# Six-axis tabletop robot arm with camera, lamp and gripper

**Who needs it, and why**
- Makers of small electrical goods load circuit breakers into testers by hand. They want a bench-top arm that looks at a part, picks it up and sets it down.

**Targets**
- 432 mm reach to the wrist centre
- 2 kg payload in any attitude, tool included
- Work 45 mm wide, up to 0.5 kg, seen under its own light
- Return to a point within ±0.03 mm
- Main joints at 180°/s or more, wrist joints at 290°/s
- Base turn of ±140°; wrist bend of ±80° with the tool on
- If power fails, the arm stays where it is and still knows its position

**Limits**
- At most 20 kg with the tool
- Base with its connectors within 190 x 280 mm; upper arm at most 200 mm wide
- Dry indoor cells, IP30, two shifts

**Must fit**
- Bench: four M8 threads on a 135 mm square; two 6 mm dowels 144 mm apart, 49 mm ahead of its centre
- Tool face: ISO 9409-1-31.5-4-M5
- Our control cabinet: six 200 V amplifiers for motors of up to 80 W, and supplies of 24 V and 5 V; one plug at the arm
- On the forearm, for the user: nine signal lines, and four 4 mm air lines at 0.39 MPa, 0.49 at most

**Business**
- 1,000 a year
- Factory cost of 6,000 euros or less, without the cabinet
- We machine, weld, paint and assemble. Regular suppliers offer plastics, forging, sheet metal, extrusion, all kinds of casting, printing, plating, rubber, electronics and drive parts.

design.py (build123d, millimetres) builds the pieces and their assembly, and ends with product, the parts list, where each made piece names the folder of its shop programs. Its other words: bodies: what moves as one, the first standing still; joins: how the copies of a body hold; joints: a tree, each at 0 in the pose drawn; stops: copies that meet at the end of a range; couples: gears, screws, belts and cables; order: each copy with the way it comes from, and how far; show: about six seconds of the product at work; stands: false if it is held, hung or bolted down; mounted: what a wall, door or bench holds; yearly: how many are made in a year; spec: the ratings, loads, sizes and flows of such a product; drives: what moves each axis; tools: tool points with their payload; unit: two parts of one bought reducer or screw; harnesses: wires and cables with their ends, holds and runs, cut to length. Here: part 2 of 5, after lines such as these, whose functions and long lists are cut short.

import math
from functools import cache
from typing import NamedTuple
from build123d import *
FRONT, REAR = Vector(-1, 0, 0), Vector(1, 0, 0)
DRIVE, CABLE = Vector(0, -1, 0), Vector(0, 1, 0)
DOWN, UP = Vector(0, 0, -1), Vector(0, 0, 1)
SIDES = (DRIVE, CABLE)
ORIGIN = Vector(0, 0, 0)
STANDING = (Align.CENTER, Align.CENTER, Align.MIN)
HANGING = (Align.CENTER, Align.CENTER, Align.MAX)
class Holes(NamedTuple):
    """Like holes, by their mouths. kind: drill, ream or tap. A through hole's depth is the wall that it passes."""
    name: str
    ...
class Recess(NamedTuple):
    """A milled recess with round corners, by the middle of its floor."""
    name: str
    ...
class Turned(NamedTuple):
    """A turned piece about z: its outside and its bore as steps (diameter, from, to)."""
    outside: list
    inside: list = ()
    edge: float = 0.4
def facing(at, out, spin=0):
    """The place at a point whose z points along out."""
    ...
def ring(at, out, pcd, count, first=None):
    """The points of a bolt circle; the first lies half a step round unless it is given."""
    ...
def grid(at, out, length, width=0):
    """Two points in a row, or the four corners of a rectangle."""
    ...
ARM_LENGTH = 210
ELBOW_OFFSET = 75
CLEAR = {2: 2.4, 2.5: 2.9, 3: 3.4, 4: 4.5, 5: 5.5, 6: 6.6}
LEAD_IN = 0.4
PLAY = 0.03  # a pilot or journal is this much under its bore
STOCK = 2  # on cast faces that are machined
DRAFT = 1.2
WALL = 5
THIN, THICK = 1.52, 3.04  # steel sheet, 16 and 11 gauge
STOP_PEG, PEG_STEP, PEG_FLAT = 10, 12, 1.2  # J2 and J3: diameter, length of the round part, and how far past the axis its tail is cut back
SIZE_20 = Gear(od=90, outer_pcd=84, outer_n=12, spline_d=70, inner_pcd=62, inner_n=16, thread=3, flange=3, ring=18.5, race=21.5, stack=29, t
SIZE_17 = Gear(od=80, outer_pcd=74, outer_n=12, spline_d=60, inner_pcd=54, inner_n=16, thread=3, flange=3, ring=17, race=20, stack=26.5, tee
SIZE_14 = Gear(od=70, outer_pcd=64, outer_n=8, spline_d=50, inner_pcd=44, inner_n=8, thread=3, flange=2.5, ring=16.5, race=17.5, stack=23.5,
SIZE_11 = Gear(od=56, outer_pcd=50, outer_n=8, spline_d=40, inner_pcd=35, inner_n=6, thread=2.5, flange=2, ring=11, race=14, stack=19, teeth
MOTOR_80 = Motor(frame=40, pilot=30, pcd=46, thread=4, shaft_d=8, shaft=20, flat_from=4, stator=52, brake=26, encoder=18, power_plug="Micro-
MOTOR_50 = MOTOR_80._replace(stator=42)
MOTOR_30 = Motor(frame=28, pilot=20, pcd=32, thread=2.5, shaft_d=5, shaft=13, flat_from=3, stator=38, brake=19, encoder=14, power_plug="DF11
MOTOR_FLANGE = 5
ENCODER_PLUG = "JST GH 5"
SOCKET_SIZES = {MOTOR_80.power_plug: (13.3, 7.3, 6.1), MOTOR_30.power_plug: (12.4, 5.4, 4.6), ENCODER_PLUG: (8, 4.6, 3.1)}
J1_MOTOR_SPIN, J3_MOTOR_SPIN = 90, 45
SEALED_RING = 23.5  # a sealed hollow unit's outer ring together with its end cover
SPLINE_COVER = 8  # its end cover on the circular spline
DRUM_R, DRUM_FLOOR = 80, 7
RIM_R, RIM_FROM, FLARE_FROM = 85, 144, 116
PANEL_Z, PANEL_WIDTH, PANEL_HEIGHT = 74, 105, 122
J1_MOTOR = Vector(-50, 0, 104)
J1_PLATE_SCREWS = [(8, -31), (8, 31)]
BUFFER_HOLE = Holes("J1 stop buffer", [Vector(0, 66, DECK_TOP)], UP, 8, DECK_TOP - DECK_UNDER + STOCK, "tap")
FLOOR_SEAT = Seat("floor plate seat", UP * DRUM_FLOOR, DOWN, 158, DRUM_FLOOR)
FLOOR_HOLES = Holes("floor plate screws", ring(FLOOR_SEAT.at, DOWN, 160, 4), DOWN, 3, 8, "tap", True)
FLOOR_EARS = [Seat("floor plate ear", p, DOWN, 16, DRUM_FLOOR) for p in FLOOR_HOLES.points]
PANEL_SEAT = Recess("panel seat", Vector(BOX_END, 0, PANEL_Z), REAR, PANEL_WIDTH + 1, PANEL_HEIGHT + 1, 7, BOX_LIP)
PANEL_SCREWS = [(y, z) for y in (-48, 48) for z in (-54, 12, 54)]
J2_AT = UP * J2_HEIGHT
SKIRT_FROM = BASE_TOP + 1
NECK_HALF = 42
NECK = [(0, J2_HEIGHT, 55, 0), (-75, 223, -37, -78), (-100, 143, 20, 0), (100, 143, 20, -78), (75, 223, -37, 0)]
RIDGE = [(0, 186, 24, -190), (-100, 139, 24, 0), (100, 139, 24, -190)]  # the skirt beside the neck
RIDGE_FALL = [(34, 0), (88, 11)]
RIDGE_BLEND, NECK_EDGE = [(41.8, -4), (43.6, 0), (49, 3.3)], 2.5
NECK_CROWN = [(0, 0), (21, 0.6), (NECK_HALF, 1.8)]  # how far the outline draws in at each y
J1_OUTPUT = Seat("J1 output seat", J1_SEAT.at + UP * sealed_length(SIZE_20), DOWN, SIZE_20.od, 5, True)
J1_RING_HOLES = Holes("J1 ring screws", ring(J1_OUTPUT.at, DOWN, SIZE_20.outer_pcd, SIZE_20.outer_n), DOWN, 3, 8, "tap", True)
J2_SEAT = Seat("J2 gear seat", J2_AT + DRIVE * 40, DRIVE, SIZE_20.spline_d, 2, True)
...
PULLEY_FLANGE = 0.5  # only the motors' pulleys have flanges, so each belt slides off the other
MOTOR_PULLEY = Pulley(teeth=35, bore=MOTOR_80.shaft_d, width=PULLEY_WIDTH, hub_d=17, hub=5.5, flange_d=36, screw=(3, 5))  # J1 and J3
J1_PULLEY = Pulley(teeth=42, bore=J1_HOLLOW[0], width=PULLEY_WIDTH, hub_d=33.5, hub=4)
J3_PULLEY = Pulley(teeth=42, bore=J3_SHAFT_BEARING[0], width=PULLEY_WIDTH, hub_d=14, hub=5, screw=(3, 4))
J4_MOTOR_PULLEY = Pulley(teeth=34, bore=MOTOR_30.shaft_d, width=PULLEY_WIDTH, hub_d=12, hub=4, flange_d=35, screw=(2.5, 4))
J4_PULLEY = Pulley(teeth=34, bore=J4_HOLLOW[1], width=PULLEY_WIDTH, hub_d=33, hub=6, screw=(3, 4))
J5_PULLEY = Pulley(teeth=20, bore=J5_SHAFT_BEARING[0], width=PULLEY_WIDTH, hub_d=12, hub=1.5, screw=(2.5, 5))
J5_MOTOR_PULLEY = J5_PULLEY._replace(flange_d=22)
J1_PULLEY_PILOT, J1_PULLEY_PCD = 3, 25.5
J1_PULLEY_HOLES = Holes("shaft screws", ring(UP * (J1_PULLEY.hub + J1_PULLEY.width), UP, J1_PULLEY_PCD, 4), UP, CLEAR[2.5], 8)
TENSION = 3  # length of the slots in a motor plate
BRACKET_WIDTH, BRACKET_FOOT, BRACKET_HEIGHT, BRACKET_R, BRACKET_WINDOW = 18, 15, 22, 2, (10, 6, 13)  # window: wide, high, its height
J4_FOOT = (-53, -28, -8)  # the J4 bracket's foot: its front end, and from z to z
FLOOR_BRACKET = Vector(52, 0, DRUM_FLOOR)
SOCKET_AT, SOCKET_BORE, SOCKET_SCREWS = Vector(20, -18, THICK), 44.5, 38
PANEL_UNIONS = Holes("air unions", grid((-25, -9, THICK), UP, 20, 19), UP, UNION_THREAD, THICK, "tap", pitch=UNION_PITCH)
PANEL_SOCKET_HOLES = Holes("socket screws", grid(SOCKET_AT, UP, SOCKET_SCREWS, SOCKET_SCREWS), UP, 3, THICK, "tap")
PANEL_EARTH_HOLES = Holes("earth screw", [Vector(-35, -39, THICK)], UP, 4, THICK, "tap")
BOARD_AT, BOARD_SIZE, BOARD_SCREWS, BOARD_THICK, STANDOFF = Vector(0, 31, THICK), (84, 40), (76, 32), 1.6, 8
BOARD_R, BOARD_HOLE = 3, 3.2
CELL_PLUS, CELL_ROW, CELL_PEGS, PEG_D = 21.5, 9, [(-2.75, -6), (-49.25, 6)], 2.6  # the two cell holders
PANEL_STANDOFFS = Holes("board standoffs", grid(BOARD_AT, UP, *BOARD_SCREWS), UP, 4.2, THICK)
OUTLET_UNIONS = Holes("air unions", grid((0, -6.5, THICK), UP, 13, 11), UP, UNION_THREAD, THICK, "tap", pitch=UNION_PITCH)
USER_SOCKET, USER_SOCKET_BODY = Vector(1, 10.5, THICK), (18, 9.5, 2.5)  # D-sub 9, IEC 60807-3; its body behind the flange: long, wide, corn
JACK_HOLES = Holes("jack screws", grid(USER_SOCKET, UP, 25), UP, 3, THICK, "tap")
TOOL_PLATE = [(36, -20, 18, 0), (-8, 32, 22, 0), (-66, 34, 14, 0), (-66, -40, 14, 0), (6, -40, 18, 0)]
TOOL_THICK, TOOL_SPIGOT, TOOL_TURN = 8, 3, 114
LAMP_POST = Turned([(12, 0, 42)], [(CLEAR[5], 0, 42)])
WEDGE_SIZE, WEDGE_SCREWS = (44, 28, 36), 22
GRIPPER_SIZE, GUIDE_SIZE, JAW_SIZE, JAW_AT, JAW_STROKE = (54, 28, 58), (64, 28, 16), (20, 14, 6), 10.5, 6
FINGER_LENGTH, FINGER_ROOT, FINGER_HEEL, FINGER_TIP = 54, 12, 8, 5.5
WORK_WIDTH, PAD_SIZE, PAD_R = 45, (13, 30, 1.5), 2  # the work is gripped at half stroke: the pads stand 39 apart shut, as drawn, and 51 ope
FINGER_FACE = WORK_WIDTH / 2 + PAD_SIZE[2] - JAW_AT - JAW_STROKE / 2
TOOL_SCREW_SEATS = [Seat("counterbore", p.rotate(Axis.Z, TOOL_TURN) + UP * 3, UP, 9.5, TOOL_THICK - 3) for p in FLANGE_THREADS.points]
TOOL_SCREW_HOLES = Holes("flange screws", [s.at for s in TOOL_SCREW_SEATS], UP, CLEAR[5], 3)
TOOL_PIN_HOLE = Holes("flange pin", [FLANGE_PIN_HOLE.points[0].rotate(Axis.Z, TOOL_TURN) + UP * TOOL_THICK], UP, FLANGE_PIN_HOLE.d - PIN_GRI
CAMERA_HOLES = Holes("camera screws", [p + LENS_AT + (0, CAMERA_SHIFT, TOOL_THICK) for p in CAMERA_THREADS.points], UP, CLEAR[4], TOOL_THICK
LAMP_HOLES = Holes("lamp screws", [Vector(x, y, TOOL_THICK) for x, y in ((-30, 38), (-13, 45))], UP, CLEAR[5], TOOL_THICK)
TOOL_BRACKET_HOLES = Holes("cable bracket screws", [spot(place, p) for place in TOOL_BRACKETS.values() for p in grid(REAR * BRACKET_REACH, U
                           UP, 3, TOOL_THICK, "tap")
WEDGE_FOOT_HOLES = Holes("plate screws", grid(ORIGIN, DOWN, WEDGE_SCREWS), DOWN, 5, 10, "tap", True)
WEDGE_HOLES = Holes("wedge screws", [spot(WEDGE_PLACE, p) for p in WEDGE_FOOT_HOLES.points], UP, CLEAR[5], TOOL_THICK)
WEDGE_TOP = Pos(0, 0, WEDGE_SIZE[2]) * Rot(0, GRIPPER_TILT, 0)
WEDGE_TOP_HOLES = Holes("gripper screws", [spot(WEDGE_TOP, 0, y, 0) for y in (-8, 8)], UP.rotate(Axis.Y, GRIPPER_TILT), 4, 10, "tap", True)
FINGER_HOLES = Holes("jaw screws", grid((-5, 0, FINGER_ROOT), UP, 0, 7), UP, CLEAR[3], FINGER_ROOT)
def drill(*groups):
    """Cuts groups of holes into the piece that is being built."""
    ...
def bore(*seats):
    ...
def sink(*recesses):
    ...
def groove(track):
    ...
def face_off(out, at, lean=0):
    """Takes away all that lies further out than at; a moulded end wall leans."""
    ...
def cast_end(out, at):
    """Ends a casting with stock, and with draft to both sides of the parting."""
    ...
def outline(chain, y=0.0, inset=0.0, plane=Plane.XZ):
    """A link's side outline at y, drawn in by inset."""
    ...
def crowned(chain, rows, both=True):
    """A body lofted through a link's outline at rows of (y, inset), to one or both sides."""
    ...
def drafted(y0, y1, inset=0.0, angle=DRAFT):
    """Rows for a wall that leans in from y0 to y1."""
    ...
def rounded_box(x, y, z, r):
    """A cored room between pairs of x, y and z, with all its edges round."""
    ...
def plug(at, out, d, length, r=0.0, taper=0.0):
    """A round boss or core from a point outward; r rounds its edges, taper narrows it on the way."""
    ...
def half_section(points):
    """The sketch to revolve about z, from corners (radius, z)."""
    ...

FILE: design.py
@cache
def shoulder_skin():
    with BuildPart() as blend:
        add(crowned(RIDGE, RIDGE_BLEND))
        add(crowned(NECK, drafted(0, RIDGE_BLEND[-1][0] + 1, 4)), mode=Mode.INTERSECT)
    with BuildPart() as skin:
        add(crowned(NECK, NECK_CROWN))
        fillet(skin.faces().filter_by(Plane.XZ).edges(), NECK_EDGE)
        add(crowned(RIDGE, RIDGE_FALL))
        add(blend.part)
        Cylinder(RIM_R, 400, align=STANDING, rotation=(0, 0, 50), mode=Mode.INTERSECT)
        cast_end(DOWN, -SKIRT_FROM)
    return skin.part


@cache
def shoulder_room():
    """Under the skirt, up the neck and round the J2 motor"""
    mouth = J1_OUTPUT.at.Z - J1_OUTPUT.depth
    with BuildPart() as room:
        add(crowned(RIDGE, [(y, inset + WALL) for y, inset in RIDGE_FALL]))
        Cylinder(RIM_R - 6, 400, align=STANDING, mode=Mode.INTERSECT)
        Cylinder(52, 400, align=STANDING, mode=Mode.SUBTRACT)
        revolve(half_section([(0, 110), (80, 110), (80, 161), (62, mouth), (43, mouth), (43, J1_OUTPUT.at.Z - STOCK), (0, J1_OUTPUT.at.Z - STOCK)]))
        add(rounded_box((-15, 15), (-90, -71), (SKIRT_FROM, 200), 3), mode=Mode.SUBTRACT)
        add(rounded_box((-19, 19), (-92, -49), (SKIRT_FROM - 8, DOG_SEAT.at.Z + WALL), 3), mode=Mode.SUBTRACT)
        add(plug(DOG_SEAT.at + DOWN * STOCK, DOWN, DOG_SIZE[1] - 2 * STOCK, 40, r=3))
        add(rounded_box((-31, 31), (-36, 36), (150, 243), 18))
        add(rounded_box((-41, 41), (-33, 33), (187, 201), 6))
        add(rounded_box((-27, 27), (-25, 26), (200, 260), 8))
        add(plug(J2_MOTOR_FACE.at + CABLE * STOCK, CABLE, 98, 59, r=5))
        add(plug(J2_AT, CABLE, J2_BEARING[1] - 4, NECK_HALF + 25, taper=DRAFT))
        add(plug(J2_AT, DRIVE, MOTOR_80.pilot - 3, NECK_HALF + 25, taper=DRAFT))
        cast_end(DOWN, 22 - SKIRT_FROM)
    return room.part


def make_shoulder():
    with BuildPart() as shoulder:
        add(shoulder_skin())
        add(shoulder_room(), mode=Mode.SUBTRACT)
        face_off(DOWN, -SKIRT_FROM)
        bore(J1_OUTPUT, J2_SEAT, J2_MOTOR_FACE, J2_MOTOR_PILOT, J2_BEARING_SEAT)
        sink(SHOULDER_PAD, DOG_OVAL, DOG_SEAT)
        with Locations(Rot(0, 0, MARK_WAY) * Pos(RIM_R, 0, SKIRT_FROM)):
            Box(2 * MARK_DEPTH, RIM_R, MARK_HEIGHT, align=STANDING, mode=Mode.SUBTRACT)
        groove(J2_TRACK)
        drill(J1_RING_HOLES, J2_SPLINE_HOLES, J2_MOTOR_HOLES, SHOULDER_PAD_HOLES, DOG_HOLES)
    return shoulder.part


def side_pocket(chain, out, floor, rim, inset, bosses):
    """The drafted pocket in a cheek, less the bosses (x, z, diameter) that stand in it."""
    with BuildPart() as pocket:
        add(crowned(chain, drafted(out.Y * (rim + 4), out.Y * (floor + STOCK), inset, 2), both=False))
        for x, z, d in bosses:
            add(plug(Vector(x, 0, z) + out * floor, out, d, rim - floor + 6, taper=2), mode=Mode.SUBTRACT)
    return pocket.part


@cache
def arm_skin():
    """Both cheeks with their pockets, and the tunnel through the bridge; the fork is still filled."""
    bosses = [(x * 1.08, z, 15) for x, z in ARM_SCREWS] + [(0, 0, 104), (-45, 20, 19), (39, 32, 11)]
    with BuildPart() as skin:
        add(crowned(ARM, drafted(0, ARM_HALF + STOCK)))
        for out in SIDES:
            add(side_pocket(ARM, out, CHEEK_FLOOR, ARM_HALF, WALL + 0.5, bosses), mode=Mode.SUBTRACT)
        for face, d in ((ARM_BRACKET_FACE, 21), (ARM_LUG_FACE, 11)):
            add(plug(face.at + CABLE * STOCK, DRIVE, d, 6, taper=-3))
        for seat in (J2_OUTPUT, J2_HUB_FACE):
            add(plug(seat.at + seat.out * STOCK, seat.out, seat.d - 2 * STOCK - 1, 14, taper=-2), mode=Mode.SUBTRACT)
        for seat in (J2_PASSAGE, J2_HUB_BORE, J3_CAP_BORE, J3_HUB_BORE):
            add(plug(seat.at - seat.out * 3, seat.out, seat.d - 2 * STOCK - 1, 14, taper=-2), mode=Mode.SUBTRACT)
        add(crowned(BRIDGE, drafted(0, CHEEK_FLOOR + 4, WALL + 1, -1.5)), mode=Mode.SUBTRACT)
    return skin.part


@cache
def arm_gap():
    """The room between the cheeks, all round the bridge."""
    with BuildPart() as gap:
        add(crowned([(0, 0, 72, 0), (0, ARM_LENGTH, 64, 0)], drafted(0, CHEEK_INSIDE)))
        extrude(outline(BRIDGE), ARM_HALF, both=True, mode=Mode.SUBTRACT)
        add(plug(J3_PAD.at + CABLE * STOCK, DRIVE, J3_PAD.d - 1, 5), mode=Mode.SUBTRACT)
    return gap.part


def make_upper_arm():
    with BuildPart() as arm:
        add(arm_skin())
        add(arm_gap(), mode=Mode.SUBTRACT)
        for out in SIDES:
            face_off(out, ARM_HALF)
        bore(J2_OUTPUT, J2_PASSAGE, J2_HUB_FACE, J2_HUB_BORE, J3_PAD, J3_CAP_FACE, J3_CAP_BORE, J3_HUB_FACE, J3_HUB_BORE, J2_PEG_SEAT, J3_PEG_SEAT, ARM_LUG_FACE)
        sink(J3_PLATE_FACE, ARM_BRACKET_FACE)
        drill(*ARM_COVER_HOLES, J2_RING_HOLES, J2_HUB_HOLES, J3_SPLINE_HOLES, J3_HUB_HOLES, J3_PLATE_HOLES, ARM_BRACKET_HOLES, ARM_LUG_HOLE)
    return arm.part


@cache
def elbow_skin():
    with BuildPart() as skin:
        add(crowned(ELBOW, BODY_CROWN))
        add(crowned(KNUCKLE, drafted(0, NECK_HALF + STOCK)))
        with BuildSketch(Plane.XY.offset(ELBOW_PAD.at.Z + STOCK)):
            with Locations((ELBOW_PAD.at.X, 0)):
                Ellipse(7.5, 21)
        extrude(amount=-8)
        cast_end(FRONT, ELBOW_FRONT)
    return skin.part


@cache
def elbow_room():
    """The tail, open to both sides; the way down to J3."""
    wall_inside = J3_OUTPUT.at.Y + J3_RING_HOLES.depth
    with BuildPart() as room:
        add(crowned(ELBOW, drafted(0, BODY_HALF + 22, WALL, 3)))
        face_off(FRONT, -J4_SEAT.at.X - BULKHEAD)
        add(plug(J3_IN_ELBOW + DRIVE * 80, CABLE, 2 * (SCALLOP[0][2] + SCALLOP_WALL), 160), mode=Mode.SUBTRACT)
        for out in SIDES:
            extrude(outline(SCALLOP, out.Y * (NECK_HALF - WALL), -SCALLOP_WALL), 40, dir=out, mode=Mode.SUBTRACT)
        for y in ((-BODY_HALF - 5, -34), (34, BODY_HALF + 5)):
            add(rounded_box((ELBOW_SCREWS[2][0] - 5, TAIL + 5), y, (-5, 5), 3), mode=Mode.SUBTRACT)
        add(rounded_box((-30, 26), (wall_inside + 1, 34), (-ELBOW_OFFSET, -10), 8))
        add(rounded_box((-42, -15), (wall_inside + 2, 30), (-64, -25), 6))
        add(rounded_box((25, 41), (1, ELBOW_BRACKET_FACE.at.Y + STOCK), (-50, -9), 2), mode=Mode.SUBTRACT)
        add(plug(J3_IN_ELBOW + CABLE * wall_inside, CABLE, 75, 31 - wall_inside, r=3))
        add(plug(J3_IN_ELBOW, CABLE, J3_BEARING[1] - 3, BODY_HALF + 22, taper=DRAFT))
        add(plug(J3_OUTPUT.at + DRIVE * STOCK, DRIVE, J3_OUTPUT.d - 2 * STOCK, 46, taper=DRAFT))
        add(plug(FRONT * 30, FRONT, 58, 30))
        add(rounded_box((-81, -57), (-36, 36), (-39, 39), 6))
        add(plug(J4_STOP_HOLE.points[0] + FRONT * J4_STOP_SUNK, REAR, 26, 36), mode=Mode.SUBTRACT)
        add(plug(J4_SEAT.at + FRONT * STOCK, FRONT, J4_SEAT.d - 2 * STOCK, 70))
        cast_end(FRONT, ELBOW_FRONT + 22)
    return room.part


def make_elbow():
    with BuildPart() as elbow:
        add(elbow_skin())
        add(elbow_room(), mode=Mode.SUBTRACT)
        face_off(FRONT, ELBOW_FRONT)
        for out in SIDES:
            face_off(out, BODY_HALF)
            extrude(outline(SCALLOP, out.Y * NECK_HALF), 10, dir=out, mode=Mode.SUBTRACT)
        bore(J3_WELL, J3_OUTPUT, J3_TIP_SEAT, J3_TIP_RELIEF, J3_BEARING_SEAT, J4_WELL, J4_SEAT, *J4_FLUTES)
        sink(ELBOW_PAD, ELBOW_BRACKET_FACE, J4_STOP_SEAT)
        groove(J3_TRACK)
        drill(*ELBOW_COVER_HOLES, ELBOW_PAD_HOLES, J3_RING_HOLES, J4_RING_HOLES, J4_STOP_HOLE, J4_BRACKET_HOLES, ELBOW_BRACKET_HOLES, ELBOW_LUG_HOLE)
    return elbow.part


@cache
def forearm_skin():
    pocket = [(104, -30, 14, 0), (104, 30, 14, 1600), (0, 0, 39.5, 1600)]
    bosses = [(x, z * 1.04, 12) for x, z in FOREARM_SCREWS]
    floor = FORK_HALF + FORK_WALL - STOCK
    with BuildPart() as skin:
        add(crowned(FOREARM, BODY_CROWN))
        add(side_pocket(pocket, DRIVE, floor, BODY_HALF, WALL, bosses + [(0, 0, 76)] + [(x, side * z, 9) for x, z in ((17, 33), (27, 29)) for side in (-1, 1)]), mode=Mode.SUBTRACT)
        add(side_pocket(pocket, CABLE, floor, BODY_HALF, WALL, bosses), mode=Mode.SUBTRACT)
        for face in (J5_HUB_FACE, CLIP_FACE, FOREARM_LUG_FACE):
            add(plug(face.at + CABLE * STOCK, DRIVE, face.d - 3, 5, taper=-3))
        with BuildSketch(facing(J5_PLATE_FACE.at + CABLE * STOCK, DRIVE)):
            RectangleRounded(J5_PLATE_FACE.length - 2, J5_PLATE_FACE.width - 2, J5_PLATE_FACE.r)
        extrude(amount=2 * STOCK, taper=3)
        cast_end(REAR, FOREARM_END)
    return skin.part


@cache
def forearm_room():
    """The fork's gap, and behind its throat the room for the J5 motor and the harness."""
    with BuildPart() as room:
        with BuildSketch():
            with Locations((THROAT, 0)):
                RectangleRounded(200, 2 * FORK_HALF, THROAT_R, align=(Align.MAX, Align.CENTER))
        extrude(amount=80, both=True)
        add(crowned([(70, 0, 64, 0), (0, 0, 62, 0)], drafted(0, FORK_HALF + 2)), mode=Mode.INTERSECT)
        span = (THROAT + THROAT_WALL, J4_SCREW_FACE.at.X - STOCK)
        add(rounded_box(span, (-34, BODY_HALF + 22), (-37, 37), 3))
        add(plug(OUTLET_HOLES.points[0], DOWN, 10, 9, r=2), mode=Mode.SUBTRACT)
        add(rounded_box((J5_MOTOR.X - 16, J5_MOTOR.X + 16), (-BODY_HALF - 22, 0), (J5_MOTOR.Z - 15.5, J5_MOTOR.Z + 17), 3))
        add(plug(REAR * 40, REAR, THROAT_HATCH, 40))
        add(plug(REAR * 100, REAR, J4_PASSAGE, 60))
        cast_end(REAR, FOREARM_END + 20)
    return room.part


def make_forearm():
    with BuildPart() as forearm:
        add(forearm_skin())
        add(forearm_room(), mode=Mode.SUBTRACT)
        face_off(REAR, FOREARM_END)
        for out in SIDES:
            face_off(out, BODY_HALF)
        bore(J4_OUTPUT, J4_SCREW_FACE, J5_CAP_SEAT, J5_PASSAGE, J5_HUB_FACE, J5_HUB_BORE, CLIP_FACE, FOREARM_LUG_FACE)
        sink(J5_PLATE_FACE, J5_BELT_NOTCH, OUTLET_SEAT, OUTLET_WINDOW)
        drill(*FOREARM_COVER_HOLES, J4_SPLINE_HOLES, J4_PIN_HOLE, J5_CAP_HOLES, J5_HUB_HOLES, J5_PIN_HOLE, J5_PLATE_HOLES, OUTLET_HOLES, CLIP_HOLE, FOREARM_LUG_HOLE, THROAT_HOLES)
    return forearm.part


@cache
def wrist_skin():
    with BuildPart() as skin:
        add(crowned(WRIST, drafted(0, WRIST_HALF + STOCK)))
        add(plug(ORIGIN, FRONT, WRIST_D, WRIST_NOSE + 8))
        cast_end(FRONT, WRIST_NOSE)
        cast_end(REAR, WRIST_BACK)
    return skin.part

@cache
def wrist_room():
    """The tunnel for the J6 motor, and the harness's way into it along J5"""
    wall_inside = J5_OUTPUT.at.Y + J5_RING_HOLES.depth
    with BuildPart() as room:
        add(rounded_box((-45, 70), (wall_inside, 19), (-17, 17), 5))
        add(rounded_box((-33, 25), (wall_inside, 21), (-21, 21), 4))
        add(plug(CABLE * wall_inside, CABLE, 58, 21 - wall_inside, r=2))
        add(plug(CABLE * (wall_inside + 1), CABLE, 68, 17 - wall_inside, r=5))
        add(rounded_box((18, 70), (-8, WRIST_TIE.Y), (-21, 21), 5))
        add(plug(FRONT * 29.5, FRONT, J6_SEAT.d - 2 * STOCK, 60))
        add(plug(ORIGIN, CABLE, J5_BEARING[1] - 3, WRIST_HALF + 20, taper=DRAFT))
        cast_end(FRONT, WRIST_NOSE + 18)
        cast_end(REAR, WRIST_BACK + 18)
    return room.part


def make_wrist():
    with BuildPart() as wrist:
        add(wrist_skin())
        add(wrist_room(), mode=Mode.SUBTRACT)
        face_off(FRONT, WRIST_NOSE)
        face_off(REAR, WRIST_BACK)
        for out in SIDES:
            face_off(out, WRIST_HALF)
        bore(J5_OUTPUT, J5_TIP_SEAT, J5_TIP_RELIEF, J5_BEARING_SEAT, J6_SEAT)
        sink(WRIST_CHANNEL, WRIST_TIE_GROOVE)
        groove(J5_TRACK)
        drill(J5_RING_HOLES, J6_RING_HOLES, CAP_HOLES, WRIST_TIE_HOLES, WRIST_LUG_HOLE)
    return wrist.part


# ================================================================ Moulded covers: each is its outer body less its room
def screw_wells(seats, out, rim, wall, thread=3):
    """In the outer body, a well and a hole for each screw; in the room, the boss round them."""
    for at in seats:
        post = at.dot(out) - rim + 1
        if wall:
            add(plug(at - out * wall, out, HEAD_WELL + 3.2, 20, taper=-1), mode=Mode.SUBTRACT)
            add(plug(at, -out, CLEAR[thread] + 4, post, taper=0.7), mode=Mode.SUBTRACT)
        else:
            add(plug(at, out, HEAD_WELL, 20, taper=-1.5), mode=Mode.SUBTRACT)
            add(plug(at - out * post, out, CLEAR[thread], post + 1, taper=-0.7), mode=Mode.SUBTRACT)


@cache
def arm_cover_body(wall=0.0):
    across, along = ARM_COVER_CROWN
    with BuildPart() as body:
        add(crowned(ARM, drafted(-ARM_HALF, -ARM_COVER_TOP - 2, 1.3 + wall, ARM_COVER_LEAN), both=False))
        spine = Axis(DRIVE * (ARM_COVER_TOP - along), REAR)
        with BuildSketch(mode=Mode.PRIVATE) as crown:
            with Locations(DRIVE * (ARM_COVER_TOP - across)):
                Circle(across - wall)
            with Locations(DRIVE * ARM_HALF):
                Rectangle(140, 100, mode=Mode.INTERSECT)
        revolve(crown.sketch.rotate(spine, -12), spine, 24, mode=Mode.INTERSECT)
        fillet(body.faces().filter_by(lambda f: f.geom_type in (GeomType.TORUS, GeomType.REVOLUTION)).edges(), ARM_COVER_EDGE - wall)
        screw_wells([Vector(x, -y, z) for (x, z), y in zip(ARM_SCREWS, ARM_HEAD_SEATS)], DRIVE, ARM_HALF, wall)
    return body.part


@cache
def elbow_cover_body(wall=0.0):
    with BuildPart() as body:
        add(crowned(ELBOW, [(-y, inset) for y, inset in (BEVEL_INSIDE if wall else BEVEL)], both=False))
        face_off(FRONT, FRONT * (ELBOW_FRONT - wall) + DRIVE * BODY_HALF, -2)
        with BuildSketch():
            with BuildLine():
                fall = [(x, wall - y) for x, y in TAIL_FALL]
                ThreePointArc(*fall)
                Polyline(fall[0], (fall[0][0], -70), (fall[2][0], -70), fall[2])
            make_face()
        extrude(amount=60, both=True, mode=Mode.SUBTRACT)
        add(crowned(SCALLOP, drafted(-NECK_HALF, -60, -wall, -2), both=False), mode=Mode.SUBTRACT)
        screw_wells([Vector(x, -y, z) for (x, z), y in zip(ELBOW_SCREWS, ELBOW_HEAD_SEATS)], DRIVE, BODY_HALF, wall)
    return body.part


@cache
def forearm_cover_body(wall=0.0):
    with BuildPart() as body:
        add(crowned(FOREARM, BEVEL_INSIDE if wall else BEVEL, both=False))
        face_off(REAR, REAR * (FOREARM_END - wall) + CABLE * BODY_HALF, 2)
        for x, z in FOREARM_SCREWS:  # each screw sits in a notch that opens to the nearest edge
            notch = [(x, z, HEAD_WELL / 2, 0), (x, z * 1.5, 7, 0) if z else (x + 17, z, 7, 0)]
            add(crowned(notch, drafted(FOREARM_HEAD_SEAT - 2 * wall, 60, -wall, -3), both=False), mode=Mode.SUBTRACT)
            if not wall:
                add(plug((x, BODY_HALF - 1, z), CABLE, CLEAR[3], 5, taper=-1), mode=Mode.SUBTRACT)
    return body.part


@cache
def wrist_cap_body(wall=0.0):
    with BuildPart() as body:
        for x, width, height, r in ((WRIST_BACK, *CAP_RIM), (WRIST_TAIL - wall, *CAP_END)):
            with BuildSketch(Plane.YZ.offset(x)):
                RectangleRounded(width - 2 * wall, height - 2 * wall, r - wall)
        loft()
        fillet(body.faces().sort_by(Axis.X)[-1].edges(), 8 - wall)
        screw_wells([p + REAR * CAP_SEAT for p in CAP_HOLES.points], REAR, WRIST_BACK, wall, 2.5)
    return body.part


def shell(outer, room):
    with BuildPart() as cover:
        add(outer)
        add(room, mode=Mode.SUBTRACT)
    return cover.part


@cache
def make_arm_drive_cover():
    return shell(arm_cover_body(), arm_cover_body(COVER_WALL))


def make_arm_cable_cover():
    return mirror(make_arm_drive_cover(), Plane.XZ)


@cache
def make_elbow_drive_cover():
    return shell(elbow_cover_body(), elbow_cover_body(COVER_WALL))


def make_elbow_cable_cover():
    return mirror(make_elbow_drive_cover(), Plane.XZ)


def make_forearm_cover():
    return shell(forearm_cover_body(), forearm_cover_body(COVER_WALL))


def make_wrist_cap():
    return shell(wrist_cap_body(), wrist_cap_body(COVER_WALL))


# ================================================================ Turned pieces
def stepped(steps, edge, way):
    """The corners (radius, z) along steps, with every proud edge broken; way is 1 outside and -1 in a bore."""
    corners = []
    for k, (d, start, end) in enumerate(steps):
        proud = [not 0 <= i < len(steps) or way * (d - steps[i][0]) > 3 * edge for i in (k - 1, k + 1)]
        corners += [(d / 2 - way * edge, start), (d / 2, start + edge)] if proud[0] else [(d / 2, start)]
        corners += [(d / 2, end - edge), (d / 2 - way * edge, end)] if proud[1] else [(d / 2, end)]
    return corners


def turned(shape, *drilling):
    start, inside = shape.outside[0][1], stepped(shape.inside, shape.edge, -1)
    floor = shape.inside[0][1] if inside else shape.outside[-1][2]
    if floor > start:
        inside = [(0, start), (0, floor)] + [(r, floor) for r, _ in inside[1:2]] + inside[2:]
    with BuildPart() as piece:
        revolve(half_section(stepped(shape.outside, shape.edge, 1) + inside[::-1]))
        drill(*drilling)
    return piece.part


def make_j2_cap():
    return turned(J2_CAP, *J2_CAP_DRILLING)


def make_j3_cap():
    return turned(J3_CAP, *J3_CAP_DRILLING)


def make_j5_cap():
    return turned(J5_CAP, *J5_CAP_DRILLING)


def make_j2_hub():
    return turned(J2_HUB, *J2_HUB_DRILLING)


def make_j3_hub():
    return turned(J3_HUB, *J3_HUB_DRILLING)


def make_j5_hub():
    return turned(J5_HUB, *J5_HUB_DRILLING)


def make_j1_guard_tube():
    return turned(J1_GUARD)


def make_j4_guard_tube():
    return turned(J4_GUARD, J4_GUARD_HOLES)


def make_j6_motor_flange():
    return turned(J6_FLANGE, *J6_FLANGE_DRILLING)


def make_tool_flange():
    return turned(TOOL_FLANGE, FLANGE_THREADS, FLANGE_PIN_HOLE, FLANGE_SCREW_HOLES)


def make_lamp_post():
    return turned(LAMP_POST)


def flat(d, start, end, mode=Mode.SUBTRACT):
    """The flat on the +x side of a shaft, or the key that fills it in a hub."""
    with Locations((d / 2 - FLAT, 0, start)):
        Box(2 * FLAT, 2 * math.sqrt(d * FLAT), end - start, align=(Align.MIN, Align.CENTER, Align.MIN), mode=mode)


def shaft_flats(shape):
    """One flat under the wave generator, one under the pulley's set screw."""
    d, _, end = shape.outside[-1]
    return [shape.outside[1], (d, end - 9, end)]


def clip_groove(clip):
    """Diameter, from, to: DIN 6799."""
    return clip.d - 0.04, clip.at - CLIP_THICK - 0.05, clip.at


def input_shaft(shape, clip):
    floor, *ends = clip_groove(clip)
    with BuildPart() as shaft:
        add(turned(shape))
        tube(floor, clip.outside, *ends, Mode.SUBTRACT)
        for d, start, end in shaft_flats(shape):
            flat(d, start, end)
    return shaft.part


def make_j3_input_shaft():
    return input_shaft(J3_SHAFT, J3_CLIP)


def make_j5_input_shaft():
    return input_shaft(J5_SHAFT, J5_CLIP)


def make_stop_peg():
    """Its tail bears in the cheek's whole depth; the gear or hub lies over its step and keeps it in."""
    with BuildPart() as peg:
        add(turned(PEG))
        with Locations((-PEG_FLAT, 0, PEG_STEP)):
            Box(STOP_PEG, 2 * STOP_PEG, PEG_STEP, align=(Align.MIN, Align.CENTER, Align.MIN), mode=Mode.SUBTRACT)
    return peg.part


# ================================================================ Bought pulleys
def tip_radius(p):
    return p.teeth * BELT_PITCH / math.tau - PITCH_LINE


def teeth_from(p):
    return p.hub + PULLEY_FLANGE * bool(p.flange_d)


def set_screw_mouth(p):
    """On the hub; if that is too short for the thread, in a groove, where the screw lies sunk under the belt's teeth."""
    if p.hub > p.screw[0]:
        return Vector(p.hub_d / 2, 0, p.hub / 2)
    return Vector(tip_radius(p), 0, teeth_from(p) + p.width / 2)


def pulley(p):
    r, start, end = tip_radius(p), teeth_from(p), teeth_from(p) + p.width
    with BuildPart() as piece:
        with BuildSketch(Plane.XY.offset(start)):
            Circle(r)
            Circle(p.bore / 2, mode=Mode.SUBTRACT)
            with PolarLocations(r - GROOVE_DEPTH + GROOVE_R, p.teeth):
                Circle(GROOVE_R, mode=Mode.SUBTRACT)
        extrude(amount=p.width)
        tube(p.bore, p.hub_d, 0, p.hub)
        if p.flange_d:
            for z in (p.hub, end):
                tube(p.bore, p.flange_d, z, z + PULLEY_FLANGE)
        if not p.screw:
            tube(0, J1_HOLLOW[1], 0, J1_PULLEY_PILOT, Mode.SUBTRACT)
        drill(pulley_holes(p))
    return piece.part


def pulley_holes(p):
    if not p.screw:
        return J1_PULLEY_HOLES
    mouth = set_screw_mouth(p)
    return Holes("set screw", [mouth], REAR, p.screw[0], mouth.X - p.bore / 2 + FLAT, "tap")


def make_motor_pulley():
    return pulley(MOTOR_PULLEY)


def make_j1_pulley():
    return pulley(J1_PULLEY)


def make_j3_pulley():
    return pulley(J3_PULLEY)


def make_j4_motor_pulley():
    return pulley(J4_MOTOR_PULLEY)


def make_j4_pulley():
    return pulley(J4_PULLEY)


def make_j5_motor_pulley():
    return pulley(J5_MOTOR_PULLEY)


def make_j5_pulley():
    return pulley(J5_PULLEY)


# ================================================================ Sheet pieces: each is its laser-cut blank, then its drilled holes
def plate(blank, thickness, *drilling):
    with BuildPart() as piece:
        extrude(blank, thickness, dir=UP)
        drill(*drilling)
    return piece.part


def motor_holes(motor, spin=0):
    return Holes("motor screws", ring(UP * THICK, UP, motor.pcd, 2, 135 + spin), UP, motor.thread, THICK, "tap")


def motor_plate_blank(motor, middle, size, screws, thread, way, spin=None):
    """The motor's pilot hole, and slots along the belt for tensioning it. The sheet is too thin for M4 threads, so those motors, turned by spin, are bolted through."""
    with BuildSketch() as blank:
        with Locations(middle):
            RectangleRounded(*size, 5)
        Circle(motor.pilot / 2 + 0.15, mode=Mode.SUBTRACT)
        with Locations(*screws):
            SlotCenterToCenter(TENSION, CLEAR[thread], rotation=way, mode=Mode.SUBTRACT)
        if spin is not None:
            with Locations(*[(p.X, p.Y) for p in motor_holes(motor, spin).points]):
                Circle(CLEAR[motor.thread] / 2, mode=Mode.SUBTRACT)
    return blank.sketch


def j1_plate_blank():
    with BuildSketch() as blank:
        add(motor_plate_blank(MOTOR_80, (1, 0), (46, 76), J1_PLATE_SCREWS, 4, 0, J1_MOTOR_SPIN))
        with Locations((-J1_MOTOR.X, 0)):
            Circle(DRUM_R - WALL - 2.5, mode=Mode.INTERSECT)
    return blank.sketch


def j3_plate_blank():
    return motor_plate_blank(MOTOR_50, (1, -4), (60, 78), J3_PLATE_SCREWS, 3, J3_BELT_WAY, J3_MOTOR_SPIN)


def j5_plate_blank():
    return motor_plate_blank(MOTOR_30, (0, 7), (35, 44), J5_PLATE_SCREWS, 3, J5_BELT_WAY)


def make_j1_motor_plate():
    return plate(j1_plate_blank(), THICK)


def make_j3_motor_plate():
    return plate(j3_plate_blank(), THICK)


def make_j5_motor_plate():
    return plate(j5_plate_blank(), THICK, motor_holes(MOTOR_30))


def floor_plate_blank():
    with BuildSketch() as blank:
        Circle(FLOOR_SEAT.d / 2 - 1)
        with Locations(*[(p.X, p.Y) for p in FLOOR_HOLES.points]):
            Circle(FLOOR_EARS[0].d / 2 - 1)
            Circle(CLEAR[3] / 2, mode=Mode.SUBTRACT)
        with Locations((FLOOR_BRACKET.X, BRACKET_REACH)), GridLocations(BRACKET_SCREWS, 0, 2, 1):
            Circle(CLEAR[3] / 2, mode=Mode.SUBTRACT)
    return blank.sketch


def make_floor_plate():
    return plate(floor_plate_blank(), THIN)


def panel_blank():
    with BuildSketch() as blank:
        RectangleRounded(PANEL_WIDTH, PANEL_HEIGHT, PANEL_SEAT.r)
        with Locations(*PANEL_SCREWS):
            Circle(CLEAR[3] / 2, mode=Mode.SUBTRACT)
        with Locations((SOCKET_AT.X, SOCKET_AT.Y)):
            Circle(SOCKET_BORE / 2, mode=Mode.SUBTRACT)
    return blank.sketch


PANEL_DRILLING = [PANEL_UNIONS, PANEL_SOCKET_HOLES, PANEL_EARTH_HOLES, PANEL_STANDOFFS]


def make_connector_panel():
    return plate(panel_blank(), THICK, *PANEL_DRILLING)


def outlet_blank():
    with BuildSketch() as blank:
        RectangleRounded(OUTLET_SEAT.length - 0.6, OUTLET_SEAT.width - 0.6, OUTLET_SEAT.r)
        with GridLocations(OUTLET_SCREWS, 0, 2, 1):
            Circle(CLEAR[3] / 2, mode=Mode.SUBTRACT)
        with Locations((USER_SOCKET.X, USER_SOCKET.Y)):
            RectangleRounded(*[size + 0.4 for size in USER_SOCKET_BODY[:2]], USER_SOCKET_BODY[2], mode=Mode.SUBTRACT)
    return blank.sketch


def make_outlet_plate():
    return plate(outlet_blank(), THICK, OUTLET_UNIONS, JACK_HOLES)


def throat_cover_blank():
    with BuildSketch() as blank:
        Circle(THROAT_HATCH / 2 - 1)
        SlotCenterToCenter(THROAT_SCREWS, 8, rotation=90)
        with GridLocations(0, THROAT_SCREWS, 1, 2):
            Circle(CLEAR[3] / 2, mode=Mode.SUBTRACT)
    return blank.sketch


def make_throat_cover():
    return plate(throat_cover_blank(), THIN)


def j4_stop_blank():
    with BuildSketch() as blank:
        with Locations((sum(J4_STOP_SPAN) / 2, 0)):
            Rectangle(*J4_STOP_SIZE)
        fillet(blank.vertices().group_by(Axis.X)[-1], J4_STOP_R)
        fillet(blank.vertices().group_by(Axis.X)[0], 1)
        with Locations((J4_STOP_SCREW, 0)):
            Circle(CLEAR[4] / 2, mode=Mode.SUBTRACT)
    return blank.sketch


def make_j4_stop():
    return plate(j4_stop_blank(), THICK)


def angle_section(foot_length, height, thickness, plane):
    """A sheet bent square, with an inside radius of its thickness; the outer corner lies at the origin."""
    with BuildSketch(plane) as section:
        Polygon((0, 0), (foot_length, 0), (foot_length, thickness), (thickness, thickness), (thickness, height), (0, height), align=None)
        fillet(section.vertices().sort_by_distance((thickness, thickness))[0], thickness)
        fillet(section.vertices().sort_by_distance((0, 0))[0], 2 * thickness)
    return section.sketch


def make_cable_bracket():
    """The harness is tied to the bars round its window."""
    with BuildPart() as bracket:
        extrude(angle_section(BRACKET_FOOT, BRACKET_HEIGHT, THIN, Plane.XZ), BRACKET_WIDTH / 2, both=True)
        fillet(bracket.edges().filter_by(Axis.X).group_by(Axis.Z)[-1], BRACKET_R)
        sink(Recess("window", UP * BRACKET_WINDOW[2], REAR, *BRACKET_WINDOW[:2], BRACKET_R, THIN))
        drill(Holes("screws", grid((BRACKET_REACH, 0, THIN), UP, 0, BRACKET_SCREWS), UP, CLEAR[3], THIN))
    return bracket.part


# The J4 bracket lies with its web on z = 0 and the motor's axis at the origin; its foot is bent up along the elbow's side.
# The motor slides on the web, in slots along the belt.
J4_SLOT = 3.1  # no narrower than the sheet is thick
J4_FOOT_OUT = -BODY_HALF - THICK - J4_MOTOR.Y
J4_FOOT_SPAN = (J4_MOTOR.Z - J4_FOOT[2], J4_MOTOR.Z - J4_FOOT[1])
J4_FOOT_LENGTH = J4_MOTOR.X - J4_FOOT[0]
J4_FOOT_HOLES = [(J4_MOTOR.Z - p.Z, J4_MOTOR.X - p.X) for p in J4_BRACKET_HOLES.points]


def j4_web_blank():
    bend, half = J4_FOOT_OUT + 2 * THICK, MOTOR_30.frame / 2 + 3.5
    with BuildSketch() as blank:
        RectangleRounded(2 * half, 2 * half, 4)
        Polygon((bend, 0), (half, 0), (half, 22), (0, J4_FOOT_SPAN[1]), (bend, J4_FOOT_SPAN[1]), align=None)
        with Locations((bend, (half + J4_FOOT_SPAN[0]) / 2)):  # bend relief
            SlotOverall(10, J4_FOOT_SPAN[0] - half, mode=Mode.SUBTRACT)
        SlotCenterToCenter(TENSION, MOTOR_30.pilot + 0.3, rotation=J4_BELT_WAY, mode=Mode.SUBTRACT)
        with Locations(*[(p.X, p.Y) for p in motor_holes(MOTOR_30).points]):
            SlotCenterToCenter(TENSION, J4_SLOT, rotation=J4_BELT_WAY, mode=Mode.SUBTRACT)
    return blank.sketch


def make_j4_motor_plate():
    with BuildPart() as bracket:
        extrude(j4_web_blank(), THICK, dir=UP)
        start = Plane.XZ.offset(-J4_FOOT_SPAN[0]).shift_origin((J4_FOOT_OUT, J4_FOOT_SPAN[0], 0))
        extrude(angle_section(2 * THICK + 1, J4_FOOT_LENGTH, THICK, start), J4_FOOT_SPAN[1] - J4_FOOT_SPAN[0], dir=CABLE)
        with BuildSketch(Plane.YZ.offset(J4_FOOT_OUT)):
            with Locations(*J4_FOOT_HOLES):
                Circle(CLEAR[3] / 2)
        extrude(amount=THICK, mode=Mode.SUBTRACT)
    return bracket.part


# ================================================================ Milled pieces, and the board
DOG_THREADS = Holes("stop dog screws", grid((0, -DOG_SIZE[1] / 2, DOG_SIZE[2] - DOG_SEAT.at.Z + DOG_OVAL.at.Z), DRIVE, DOG_SCREWS), DRIVE, 3, 9, "tap", True)


def dog_outline():
    with BuildSketch() as sketch:
        RectangleRounded(*DOG_SIZE[:2], DOG_R)
    return sketch.sketch


def make_stop_dog():
    with BuildPart() as dog:
        extrude(dog_outline(), DOG_SIZE[2])
        chamfer(dog.edges().group_by(Axis.Z)[-1], LEAD_IN)
        drill(DOG_THREADS)
    return dog.part


def make_tool_plate():
    with BuildPart() as piece:
        extrude(outline(TOOL_PLATE, plane=Plane.XY), TOOL_THICK, dir=UP)
        Cylinder((FLANGE_RECESS - 2 * PLAY) / 2, TOOL_SPIGOT, align=HANGING)
        chamfer(piece.edges().sort_by(Axis.Z)[0], LEAD_IN)
        bore(*TOOL_SCREW_SEATS)
        drill(TOOL_SCREW_HOLES, TOOL_PIN_HOLE, CAMERA_HOLES, LAMP_HOLES, WEDGE_HOLES, TOOL_BRACKET_HOLES)
    return piece.part


def make_gripper_wedge():
    with BuildPart() as wedge:
        Box(*WEDGE_SIZE[:2], 2 * WEDGE_SIZE[2], align=STANDING)
        split(bisect_by=Plane(WEDGE_TOP), keep=Keep.BOTTOM)
        drill(WEDGE_FOOT_HOLES, WEDGE_TOP_HOLES)
    return wedge.part


def finger_outline():
    half, back = JAW_SIZE[0] / 2, FINGER_FACE + FINGER_HEEL
    with BuildSketch(Plane.XZ) as sketch:
        Polygon((-half, 0), (back, 0), (back, FINGER_ROOT), (FINGER_FACE + FINGER_TIP, FINGER_LENGTH), (FINGER_FACE, FINGER_LENGTH), (FINGER_FACE, FINGER_ROOT), (-half, FINGER_ROOT), align=None)
        fillet(sketch.vertices().sort_by_distance((FINGER_FACE, FINGER_ROOT))[0], 3.5)
        fillet(sketch.vertices().group_by(Axis.Y)[-1], 2)
    return sketch.sketch


def make_finger():
    with BuildPart() as finger:
        extrude(finger_outline(), JAW_SIZE[1] / 2, both=True)
        drill(FINGER_HOLES)
    return finger.part


def make_finger_pad():
    with BuildPart() as pad:
        with BuildSketch():
            RectangleRounded(*PAD_SIZE[:2], PAD_R)
        extrude(amount=PAD_SIZE[2])
    return pad.part


def make_battery_board():
    with BuildPart() as board:
        with BuildSketch():
            RectangleRounded(*BOARD_SIZE, BOARD_R)
            with GridLocations(*BOARD_SCREWS, 2, 2):
                Circle(BOARD_HOLE / 2, mode=Mode.SUBTRACT)
            with Locations((CELL_PLUS, CELL_ROW), (CELL_PLUS, -CELL_ROW)), Locations(*CELL_PEGS):
                Circle(PEG_D / 2, mode=Mode.SUBTRACT)
        extrude(amount=BOARD_THICK)
    return board.part


# ================================================================ Bought gears
def tube(inside, outside, start, end, mode=Mode.ADD):
    """A ring between two diameters and two heights, in the piece that is being built."""
    revolve(half_section([(inside / 2, start), (outside / 2, start), (outside / 2, end), (inside / 2, end)]), mode=mode)


def bolt_circle(pcd, count, d, start, end, first=None):
    drill(Holes("", ring(UP * end, UP, pcd, count, first), UP, d, end - start))


def rollers(d, z, size, mode=Mode.ADD):
    """The square ring in which crossed rollers run."""
    revolve(half_section([(d / 2 - size, z), (d / 2, z - size), (d / 2 + size, z), (d / 2, z + size)]), mode=mode)


SEAL, FOIL, CORD, RUN = 2, 0.5, 1.5, 0.1  # a lip seal's section, the flexspline's wall, an O-ring's cord, and a running gap
SPLINE_THREAD = 10


def o_ring_bore(g):
    return g.mouth + 4


@cache
def make_flexspline(g):
    with BuildPart() as hat:
        tube(g.mouth, g.od - PLAY, 0, g.flange)
        tube(g.teeth_d, g.mouth, g.flange - FOIL, g.flange)
        tube(g.teeth_d - 2 * FOIL, g.teeth_d, g.flange - FOIL, g.stack - TEETH_BACK)
        tube(o_ring_bore(g) - 0.2, o_ring_bore(g) + 3.8, 0, 0.8 * CORD, Mode.SUBTRACT)
        bolt_circle(g.outer_pcd, g.outer_n, g.thread + 0.5, 0, g.flange)
    return hat.part


@cache
def make_outer_ring(g):
    with BuildPart() as race:
        tube(g.roller_d + RUN, g.od - PLAY, g.flange, g.ring)
        rollers(g.roller_d + RUN, (g.flange + g.ring - 1) / 2, g.thread - 0.2, Mode.SUBTRACT)
        tube(0, g.roller_d + 2 * SEAL, g.ring - SEAL, g.ring, Mode.SUBTRACT)
        bolt_circle(g.outer_pcd, g.outer_n, g.thread + 0.5, g.flange, g.ring)
    return race.part

@cache
def make_inner_ring(g):
    with BuildPart() as race:
        tube(g.teeth_d + 2, g.roller_d, g.flange + FOIL, g.ring)
        tube(g.teeth_d + 2, g.spline_d - PLAY, g.ring, g.race)
        rollers(g.roller_d, (g.flange + g.ring - 1) / 2, g.thread - 0.2)
        bolt_circle(g.inner_pcd, g.inner_n, g.thread, g.race - SPLINE_THREAD, g.race)
    return race.part


@cache
def make_circular_spline(g):
    with BuildPart() as spline:
        tube(g.teeth_d + RUN, g.spline_d - PLAY, g.race, g.stack)
        tube(0, g.pilot, g.stack - TEETH_BACK, g.stack, Mode.SUBTRACT)
        bolt_circle(g.inner_pcd, g.inner_n, g.thread + 0.5, g.race, g.stack)
    return spline.part


@cache
def make_lip_seal(d, top):
    with BuildPart() as seal:
        r = d / 2
        revolve(half_section([(r + SEAL, top), (r + SEAL, top - SEAL), (r + 1.3, top - SEAL), (r + 1.3, top - 0.8), (r, top - SEAL), (r, top - 1.4), (r + 0.8, top)]))
    return seal.part


def make_wave_generator(teeth_d, top, bore_d, hub_d, start, end, keyed=True):
    """The cam with its thin ball bearing, on a hub with a flat in its bore or on a hollow shaft."""
    with BuildPart() as cam:
        tube(bore_d, teeth_d - 2 * FOIL - RUN, top - 5, top)
        tube(bore_d, hub_d, start, end)
        for z in (top - 5, top - 1):
            tube(0.84 * teeth_d, 0.92 * teeth_d, z, z + 1, Mode.SUBTRACT)
        if keyed:
            flat(bore_d, start, end, Mode.ADD)
    return cam.part


J1_SHAFT_END, J4_SHAFT_END = 50, -28


def make_j1_wave_generator():
    with BuildPart() as shaft:
        add(make_wave_generator(SIZE_20.teeth_d, SIZE_20.stack - TEETH_BACK, J1_HOLLOW[0], J1_HOLLOW[1] - PLAY, RUN, J1_SHAFT_END, False))
        tube(J1_HOLLOW[0], 34, SIZE_20.stack - 3, SIZE_20.stack - RUN)
        bolt_circle(J1_PULLEY_PCD, 4, 2.5, J1_SHAFT_END - 6, J1_SHAFT_END)
    return shaft.part


def make_j2_wave_generator():
    return make_wave_generator(SIZE_20.teeth_d, SIZE_20.stack - TEETH_BACK, MOTOR_80.shaft_d, 18, 16, 32)


def make_j3_wave_generator():
    return make_wave_generator(SIZE_14.teeth_d, SIZE_14.stack - TEETH_BACK, round(J3_SHAFT.outside[1][0]), 14, J3_CLIP.at, SIZE_14.stack - TEETH_BACK)


def make_j5_wave_generator():
    """Dished for the cap's bearing boss."""
    seat, _, shoulder = J5_SHAFT.outside[1]
    with BuildPart() as cam:
        add(make_wave_generator(SIZE_11.teeth_d, SIZE_11.stack - TEETH_BACK, round(seat), 11, J5_CLIP.at, shoulder))
        tube(0, J5_CAP.outside[0][0] + 2, shoulder, SIZE_11.stack, Mode.SUBTRACT)
    return cam.part


def make_j6_wave_generator():
    """Its hub lies between the step of the shaft's flat and the lock screw's washer"""
    step = J6_MOTOR.dot(FRONT) + MOTOR_30.flat_from - WRIST_NOSE
    return make_wave_generator(SIZE_11.teeth_d, J6_TEETH[1], MOTOR_30.shaft_d, 11, step, J6_TEETH[1])


def make_j4_wave_generator():
    with BuildPart() as shaft:
        add(make_wave_generator(SIZE_17.teeth_d, SIZE_17.stack - TEETH_BACK, J4_HOLLOW[0], J4_HOLLOW[1] - PLAY, J4_SHAFT_END, SIZE_17.stack + 3.5 - RUN, False))
        tube(J4_HOLLOW[0], 29, RUN, 3)
        flat(J4_HOLLOW[1], J4_SHAFT_END, J4_SHAFT_END + 12)
    return shaft.part


SHOULDER_BRACKET = 7  # from J1 to the leg of the cable bracket on the gear's cover
J1_BRACKET_HOLES = Holes("cable bracket", grid((SHOULDER_BRACKET + BRACKET_REACH, 0, SIZE_20.ring - SEALED_RING), DOWN, 0, BRACKET_SCREWS), DOWN, 3, 7)
SHOULDER_LUG_HOLE = Holes("earth lug screw", [Vector(-17, 0, SIZE_20.ring - SEALED_RING)], DOWN, 3, 7)  # the cover is screwed bare to the shoulder
J4_GUARD_THREADS = Holes("guard tube", ring(UP * (SIZE_17.stack + SPLINE_COVER), UP, J4_GUARD_PCD, 3), UP, 2.5, 5)


def make_ring_cover(g, hollow, guard):
    """The end cover on the flexspline's side, with a bearing for the hollow shaft."""
    outer = g.ring - SEALED_RING
    with BuildPart() as cover:
        tube(hollow[0] if guard else hollow[1] + PLAY, g.od - PLAY, outer, 0)
        bolt_circle(g.outer_pcd, g.outer_n, g.thread + 0.5, outer, 0)
        if guard:
            tube(hollow[1] + PLAY, hollow[1] + 12, 0, 7)
            tube(0, hollow[0] + 4, outer, outer + 1.5, Mode.SUBTRACT)
            drill(J1_BRACKET_HOLES, SHOULDER_LUG_HOLE)
    return cover.part


def make_spline_cover(g, hollow, guard):
    outer = g.stack + SPLINE_COVER
    with BuildPart() as cover:
        tube(hollow[1] + PLAY, g.spline_d - PLAY, g.stack, outer)
        bolt_circle(g.inner_pcd, g.inner_n, g.thread + 0.5, g.stack, outer)
        if guard:
            tube(hollow[0], hollow[1] + 1, g.stack + 3.5, outer)
            drill(J4_GUARD_THREADS)
    return cover.part


# The cup-type J6 unit, from the wrist's nose
J6_TEETH, J6_FACE, J6_RING, J6_OUTPUT, J6_COLLAR = (-9, -4), 4.5, (6, 10.5), 11, (53, 17)


def make_j6_circular_spline():
    with BuildPart() as spline:
        tube(SIZE_11.teeth_d + RUN, SIZE_11.spline_d - PLAY, J6_TEETH[0] + 0.5, J6_FACE)
        tube(SIZE_11.teeth_d + RUN, WRIST_D, J6_FACE, J6_RING[0])
        tube(0, SIZE_11.teeth_d + 3, J6_TEETH[1], J6_RING[0], Mode.SUBTRACT)
        bolt_circle(J6_PCD, J6_COUNT, CLEAR[2.5], J6_FACE, J6_RING[0])
    return spline.part


def make_j6_outer_ring():
    with BuildPart() as race:
        tube(FLANGE_D + RUN, WRIST_D, *J6_RING)
        tube(FLANGE_D + 1, J6_COLLAR[0], J6_RING[1], J6_COLLAR[1])
        rollers(FLANGE_D + RUN, 8.4, 2, Mode.SUBTRACT)
        tube(0, FLANGE_D + 2 * SEAL, J6_COLLAR[1] - SEAL, J6_COLLAR[1], Mode.SUBTRACT)
        bolt_circle(J6_PCD, J6_COUNT, CLEAR[2.5], *J6_RING)
    return race.part


def make_j6_inner_ring():
    with BuildPart() as race:
        tube(7, FLANGE_D, J6_RING[0] + 0.2, J6_OUTPUT)
        tube(7, 20, 2, J6_OUTPUT)
        rollers(FLANGE_D, 8.4, 2)
        tube(0, FLANGE_SPIGOT, J6_OUTPUT - 1.5, J6_OUTPUT, Mode.SUBTRACT)
        bolt_circle(OUTPUT_PCD, 6, 3, 2, J6_OUTPUT)
    return race.part


def make_j6_flexspline():
    with BuildPart() as cup:
        tube(SIZE_11.teeth_d - 2 * FOIL, SIZE_11.teeth_d, J6_TEETH[0], 2)
        tube(7, SIZE_11.teeth_d, 2 - FOIL, 2)
    return cup.part


# ================================================================ Bought motors, z along the shaft from the flange's face
def motor_length(m):
    return m.stator + m.brake + m.encoder


def motor_sockets(m):
    """Mouth and way out of the power socket and of the encoder's: on the sides of the longest motor, else on the end."""
    if m == MOTOR_80:
        return [(Vector(m.frame / 2, 0, -m.stator - 6), REAR), (Vector(-m.frame / 2 - 1.5, 0, -m.stator - m.brake - 2), UP)]
    return [(Vector(x, 0, -motor_length(m)), DOWN) for x in (-5, 5)]


def socket_pockets(m, start, end):
    for (at, out), size in zip(motor_sockets(m), (SOCKET_SIZES[m.power_plug], SOCKET_SIZES[ENCODER_PLUG])):
        if start <= at.Z <= end:
            with Locations(Plane(origin=at, x_dir=CABLE, z_dir=out)):
                Box(size[0] + 2, size[1] + 2, max(size[2] + 0.4, 5), align=HANGING)
                Box(*size, align=HANGING, mode=Mode.SUBTRACT)


@cache
def make_stator(m):
    with BuildPart() as case:
        Box(m.frame, m.frame, m.stator, align=HANGING)
        chamfer(case.edges().filter_by(Axis.Z), m.frame / 14)
        with Locations(*ring(DOWN * MOTOR_FLANGE, UP, m.pcd + 3, 4)):  # room for the screws' heads and their key
            Cylinder(m.thread + 1.6, m.stator, align=HANGING, mode=Mode.SUBTRACT)
        tube(0, m.pilot - PLAY, 0, 2.5)
        tube(0, m.shaft_d + RUN, -m.stator, 2.5, Mode.SUBTRACT)
        tube(0, m.frame / 2 + 0.6, 7 - m.stator - RUN, -8 + RUN, Mode.SUBTRACT)
        bolt_circle(m.pcd, 2, CLEAR[m.thread], -MOTOR_FLANGE, 0, 135)
    return case.part


@cache
def make_rotor(m):
    """Shaft, magnets, brake disc and encoder disc."""
    with BuildPart() as rotor:
        tube(0, m.shaft_d - 0.01, -m.stator - m.brake - 5, m.shaft)
        tube(0, m.frame / 2, 7 - m.stator, -8)
        tube(0, 0.6 * m.frame, -m.stator - m.brake + 5, -m.stator - m.brake + 8)
        tube(0, m.frame / 2, -m.stator - m.brake - 5, -m.stator - m.brake - 4)
        flat(m.shaft_d, m.flat_from, m.shaft)
        tube(0, m.thread, m.shaft - 9, m.shaft, Mode.SUBTRACT)
    return rotor.part


@cache
def make_brake(m):
    start = -m.stator - m.brake
    with BuildPart() as brake:
        tube(m.shaft_d + 1, m.frame - 2, start, -m.stator)
        tube(0, 0.6 * m.frame + 1, start + 4.8, start + 8.2, Mode.SUBTRACT)
        socket_pockets(m, start, -m.stator)
    return brake.part


@cache
def make_encoder(m):
    end = -m.stator - m.brake
    with BuildPart() as encoder:
        tube(0, m.frame - 2, -motor_length(m), end)
        fillet(encoder.edges().sort_by(Axis.Z)[0], m.frame / 10)
        tube(0, m.frame / 2 + 2, end - 7, end, Mode.SUBTRACT)
        socket_pockets(m, -motor_length(m), end)
    return encoder.part


def make_belt(driven, driver, centres):
    """Its back, as it lies on the pulleys' tips; the teeth are left out"""
    chain = [(0, 0, tip_radius(driven) + 0.01, 0), (centres, 0, tip_radius(driver) + 0.01, 0)]
    with BuildPart() as belt:
        extrude(outline(chain, 0, -BELT_BACK, Plane.XY), BELT_WIDTH / 2, both=True)
        extrude(outline(chain, 0, 0, Plane.XY), driven.width, both=True, mode=Mode.SUBTRACT)
    return belt.part


# ================================================================ Standard parts and other bought pieces
CAP_HEADS = {2.5: (4.5, 2), 3: (5.5, 2.5), 4: (7, 3), 5: (8.5, 4), 8: (13, 6)}  # ISO 4762: head, key


def hex_socket(key, top, depth):
    with BuildSketch(Plane.XY.offset(top)) as sketch:
        RegularPolygon(key / 2, 6, major_radius=False)
    extrude(sketch.sketch, -depth, mode=Mode.SUBTRACT)


@cache
def make_cap_screw(d, length):
    head, key = CAP_HEADS[d]
    with BuildPart() as screw:
        revolve(half_section([(0, -length), (0.38 * d, -length), (d / 2, 0.12 * d - length), (d / 2, 0), (head / 2, 0), (head / 2, 0.9 * d), (head / 2 - 0.09 * d, d), (0, d)]))
        hex_socket(key, d, 0.55 * d)
    return screw.part


@cache
def make_set_screw(d, length):
    with BuildPart() as screw:
        revolve(half_section([(0, -length), (0.38 * d, -length), (d / 2, 0.12 * d - length), (d / 2, 0), (0, 0)]))
        hex_socket(round(d / 2 + 0.01, 1), 0, 1.56)
    return screw.part


NUT_SIZES = {2.5: (5, 2), 3: (5.5, 2.4), 4: (7, 3.2)}  # ISO 4032: across flats, height


@cache
def make_nut(d):
    flats, height = NUT_SIZES[d]
    with BuildPart() as nut:
        with BuildSketch():
            RegularPolygon(flats / 2, 6, major_radius=False)
            Circle(d / 2, mode=Mode.SUBTRACT)
        extrude(amount=height)
    return nut.part


def make_e_clip(clip):
    with BuildPart() as piece:
        with BuildSketch():
            Circle(clip.outside / 2)
            Circle(clip.d / 2, mode=Mode.SUBTRACT)
            Rectangle(clip.outside, 0.83 * clip.d, align=(Align.MIN, Align.CENTER), mode=Mode.SUBTRACT)
        extrude(amount=CLIP_THICK)
    return piece.part


@cache
def make_pin(d, length):
    return turned(Turned([(d, 0, length)], edge=d / 10))


@cache
def make_ring(inside, outside, width):
    with BuildPart() as piece:
        tube(inside, outside, 0, width)
    return piece.part


def make_bearing_inner(size):
    return make_ring(size[0], size[0] + 0.32 * (size[1] - size[0]), size[2])


def make_bearing_outer(size):
    return make_ring(size[0] + 0.32 * (size[1] - size[0]) + RUN, *size[1:])


def make_o_ring(g):
    with BuildPart() as o_ring:
        Torus((o_ring_bore(g) + CORD) / 2, CORD / 2)
    return o_ring.part


def make_stop_buffer():
    return turned(Turned([(BUFFER_HOLE.d, -10, 0), (18, 0, 14)], edge=0.5))


TRUNK_AT_J4, BRANCH_D = 11.5, 4.6  # the harness across, where it is gripped


def make_cable_bush():
    return turned(Turned([(J4_GUARD.inside[0][0] + 0.2, -7, 0), (21, 0, 2)], [(TRUNK_AT_J4, -7, 2)]))


CLIP_REACH, CLIP_HEIGHT = 7, 3.2


def make_cable_clip():
    with BuildPart() as clip:
        with BuildSketch(Plane.YZ):
            with Locations((CLIP_REACH, CLIP_HEIGHT)):
                Circle(CLIP_HEIGHT)
            with Locations((1.5, 0.8)):
                Rectangle(11, 1.6)
            with Locations((CLIP_REACH, CLIP_HEIGHT)):
                Circle(BRANCH_D / 2, mode=Mode.SUBTRACT)
        extrude(amount=4, both=True)
        tube(0, CLEAR[3], 0, 2, Mode.SUBTRACT)
    return clip.part


UNION_TOP, UNION_BARB = 8, -8
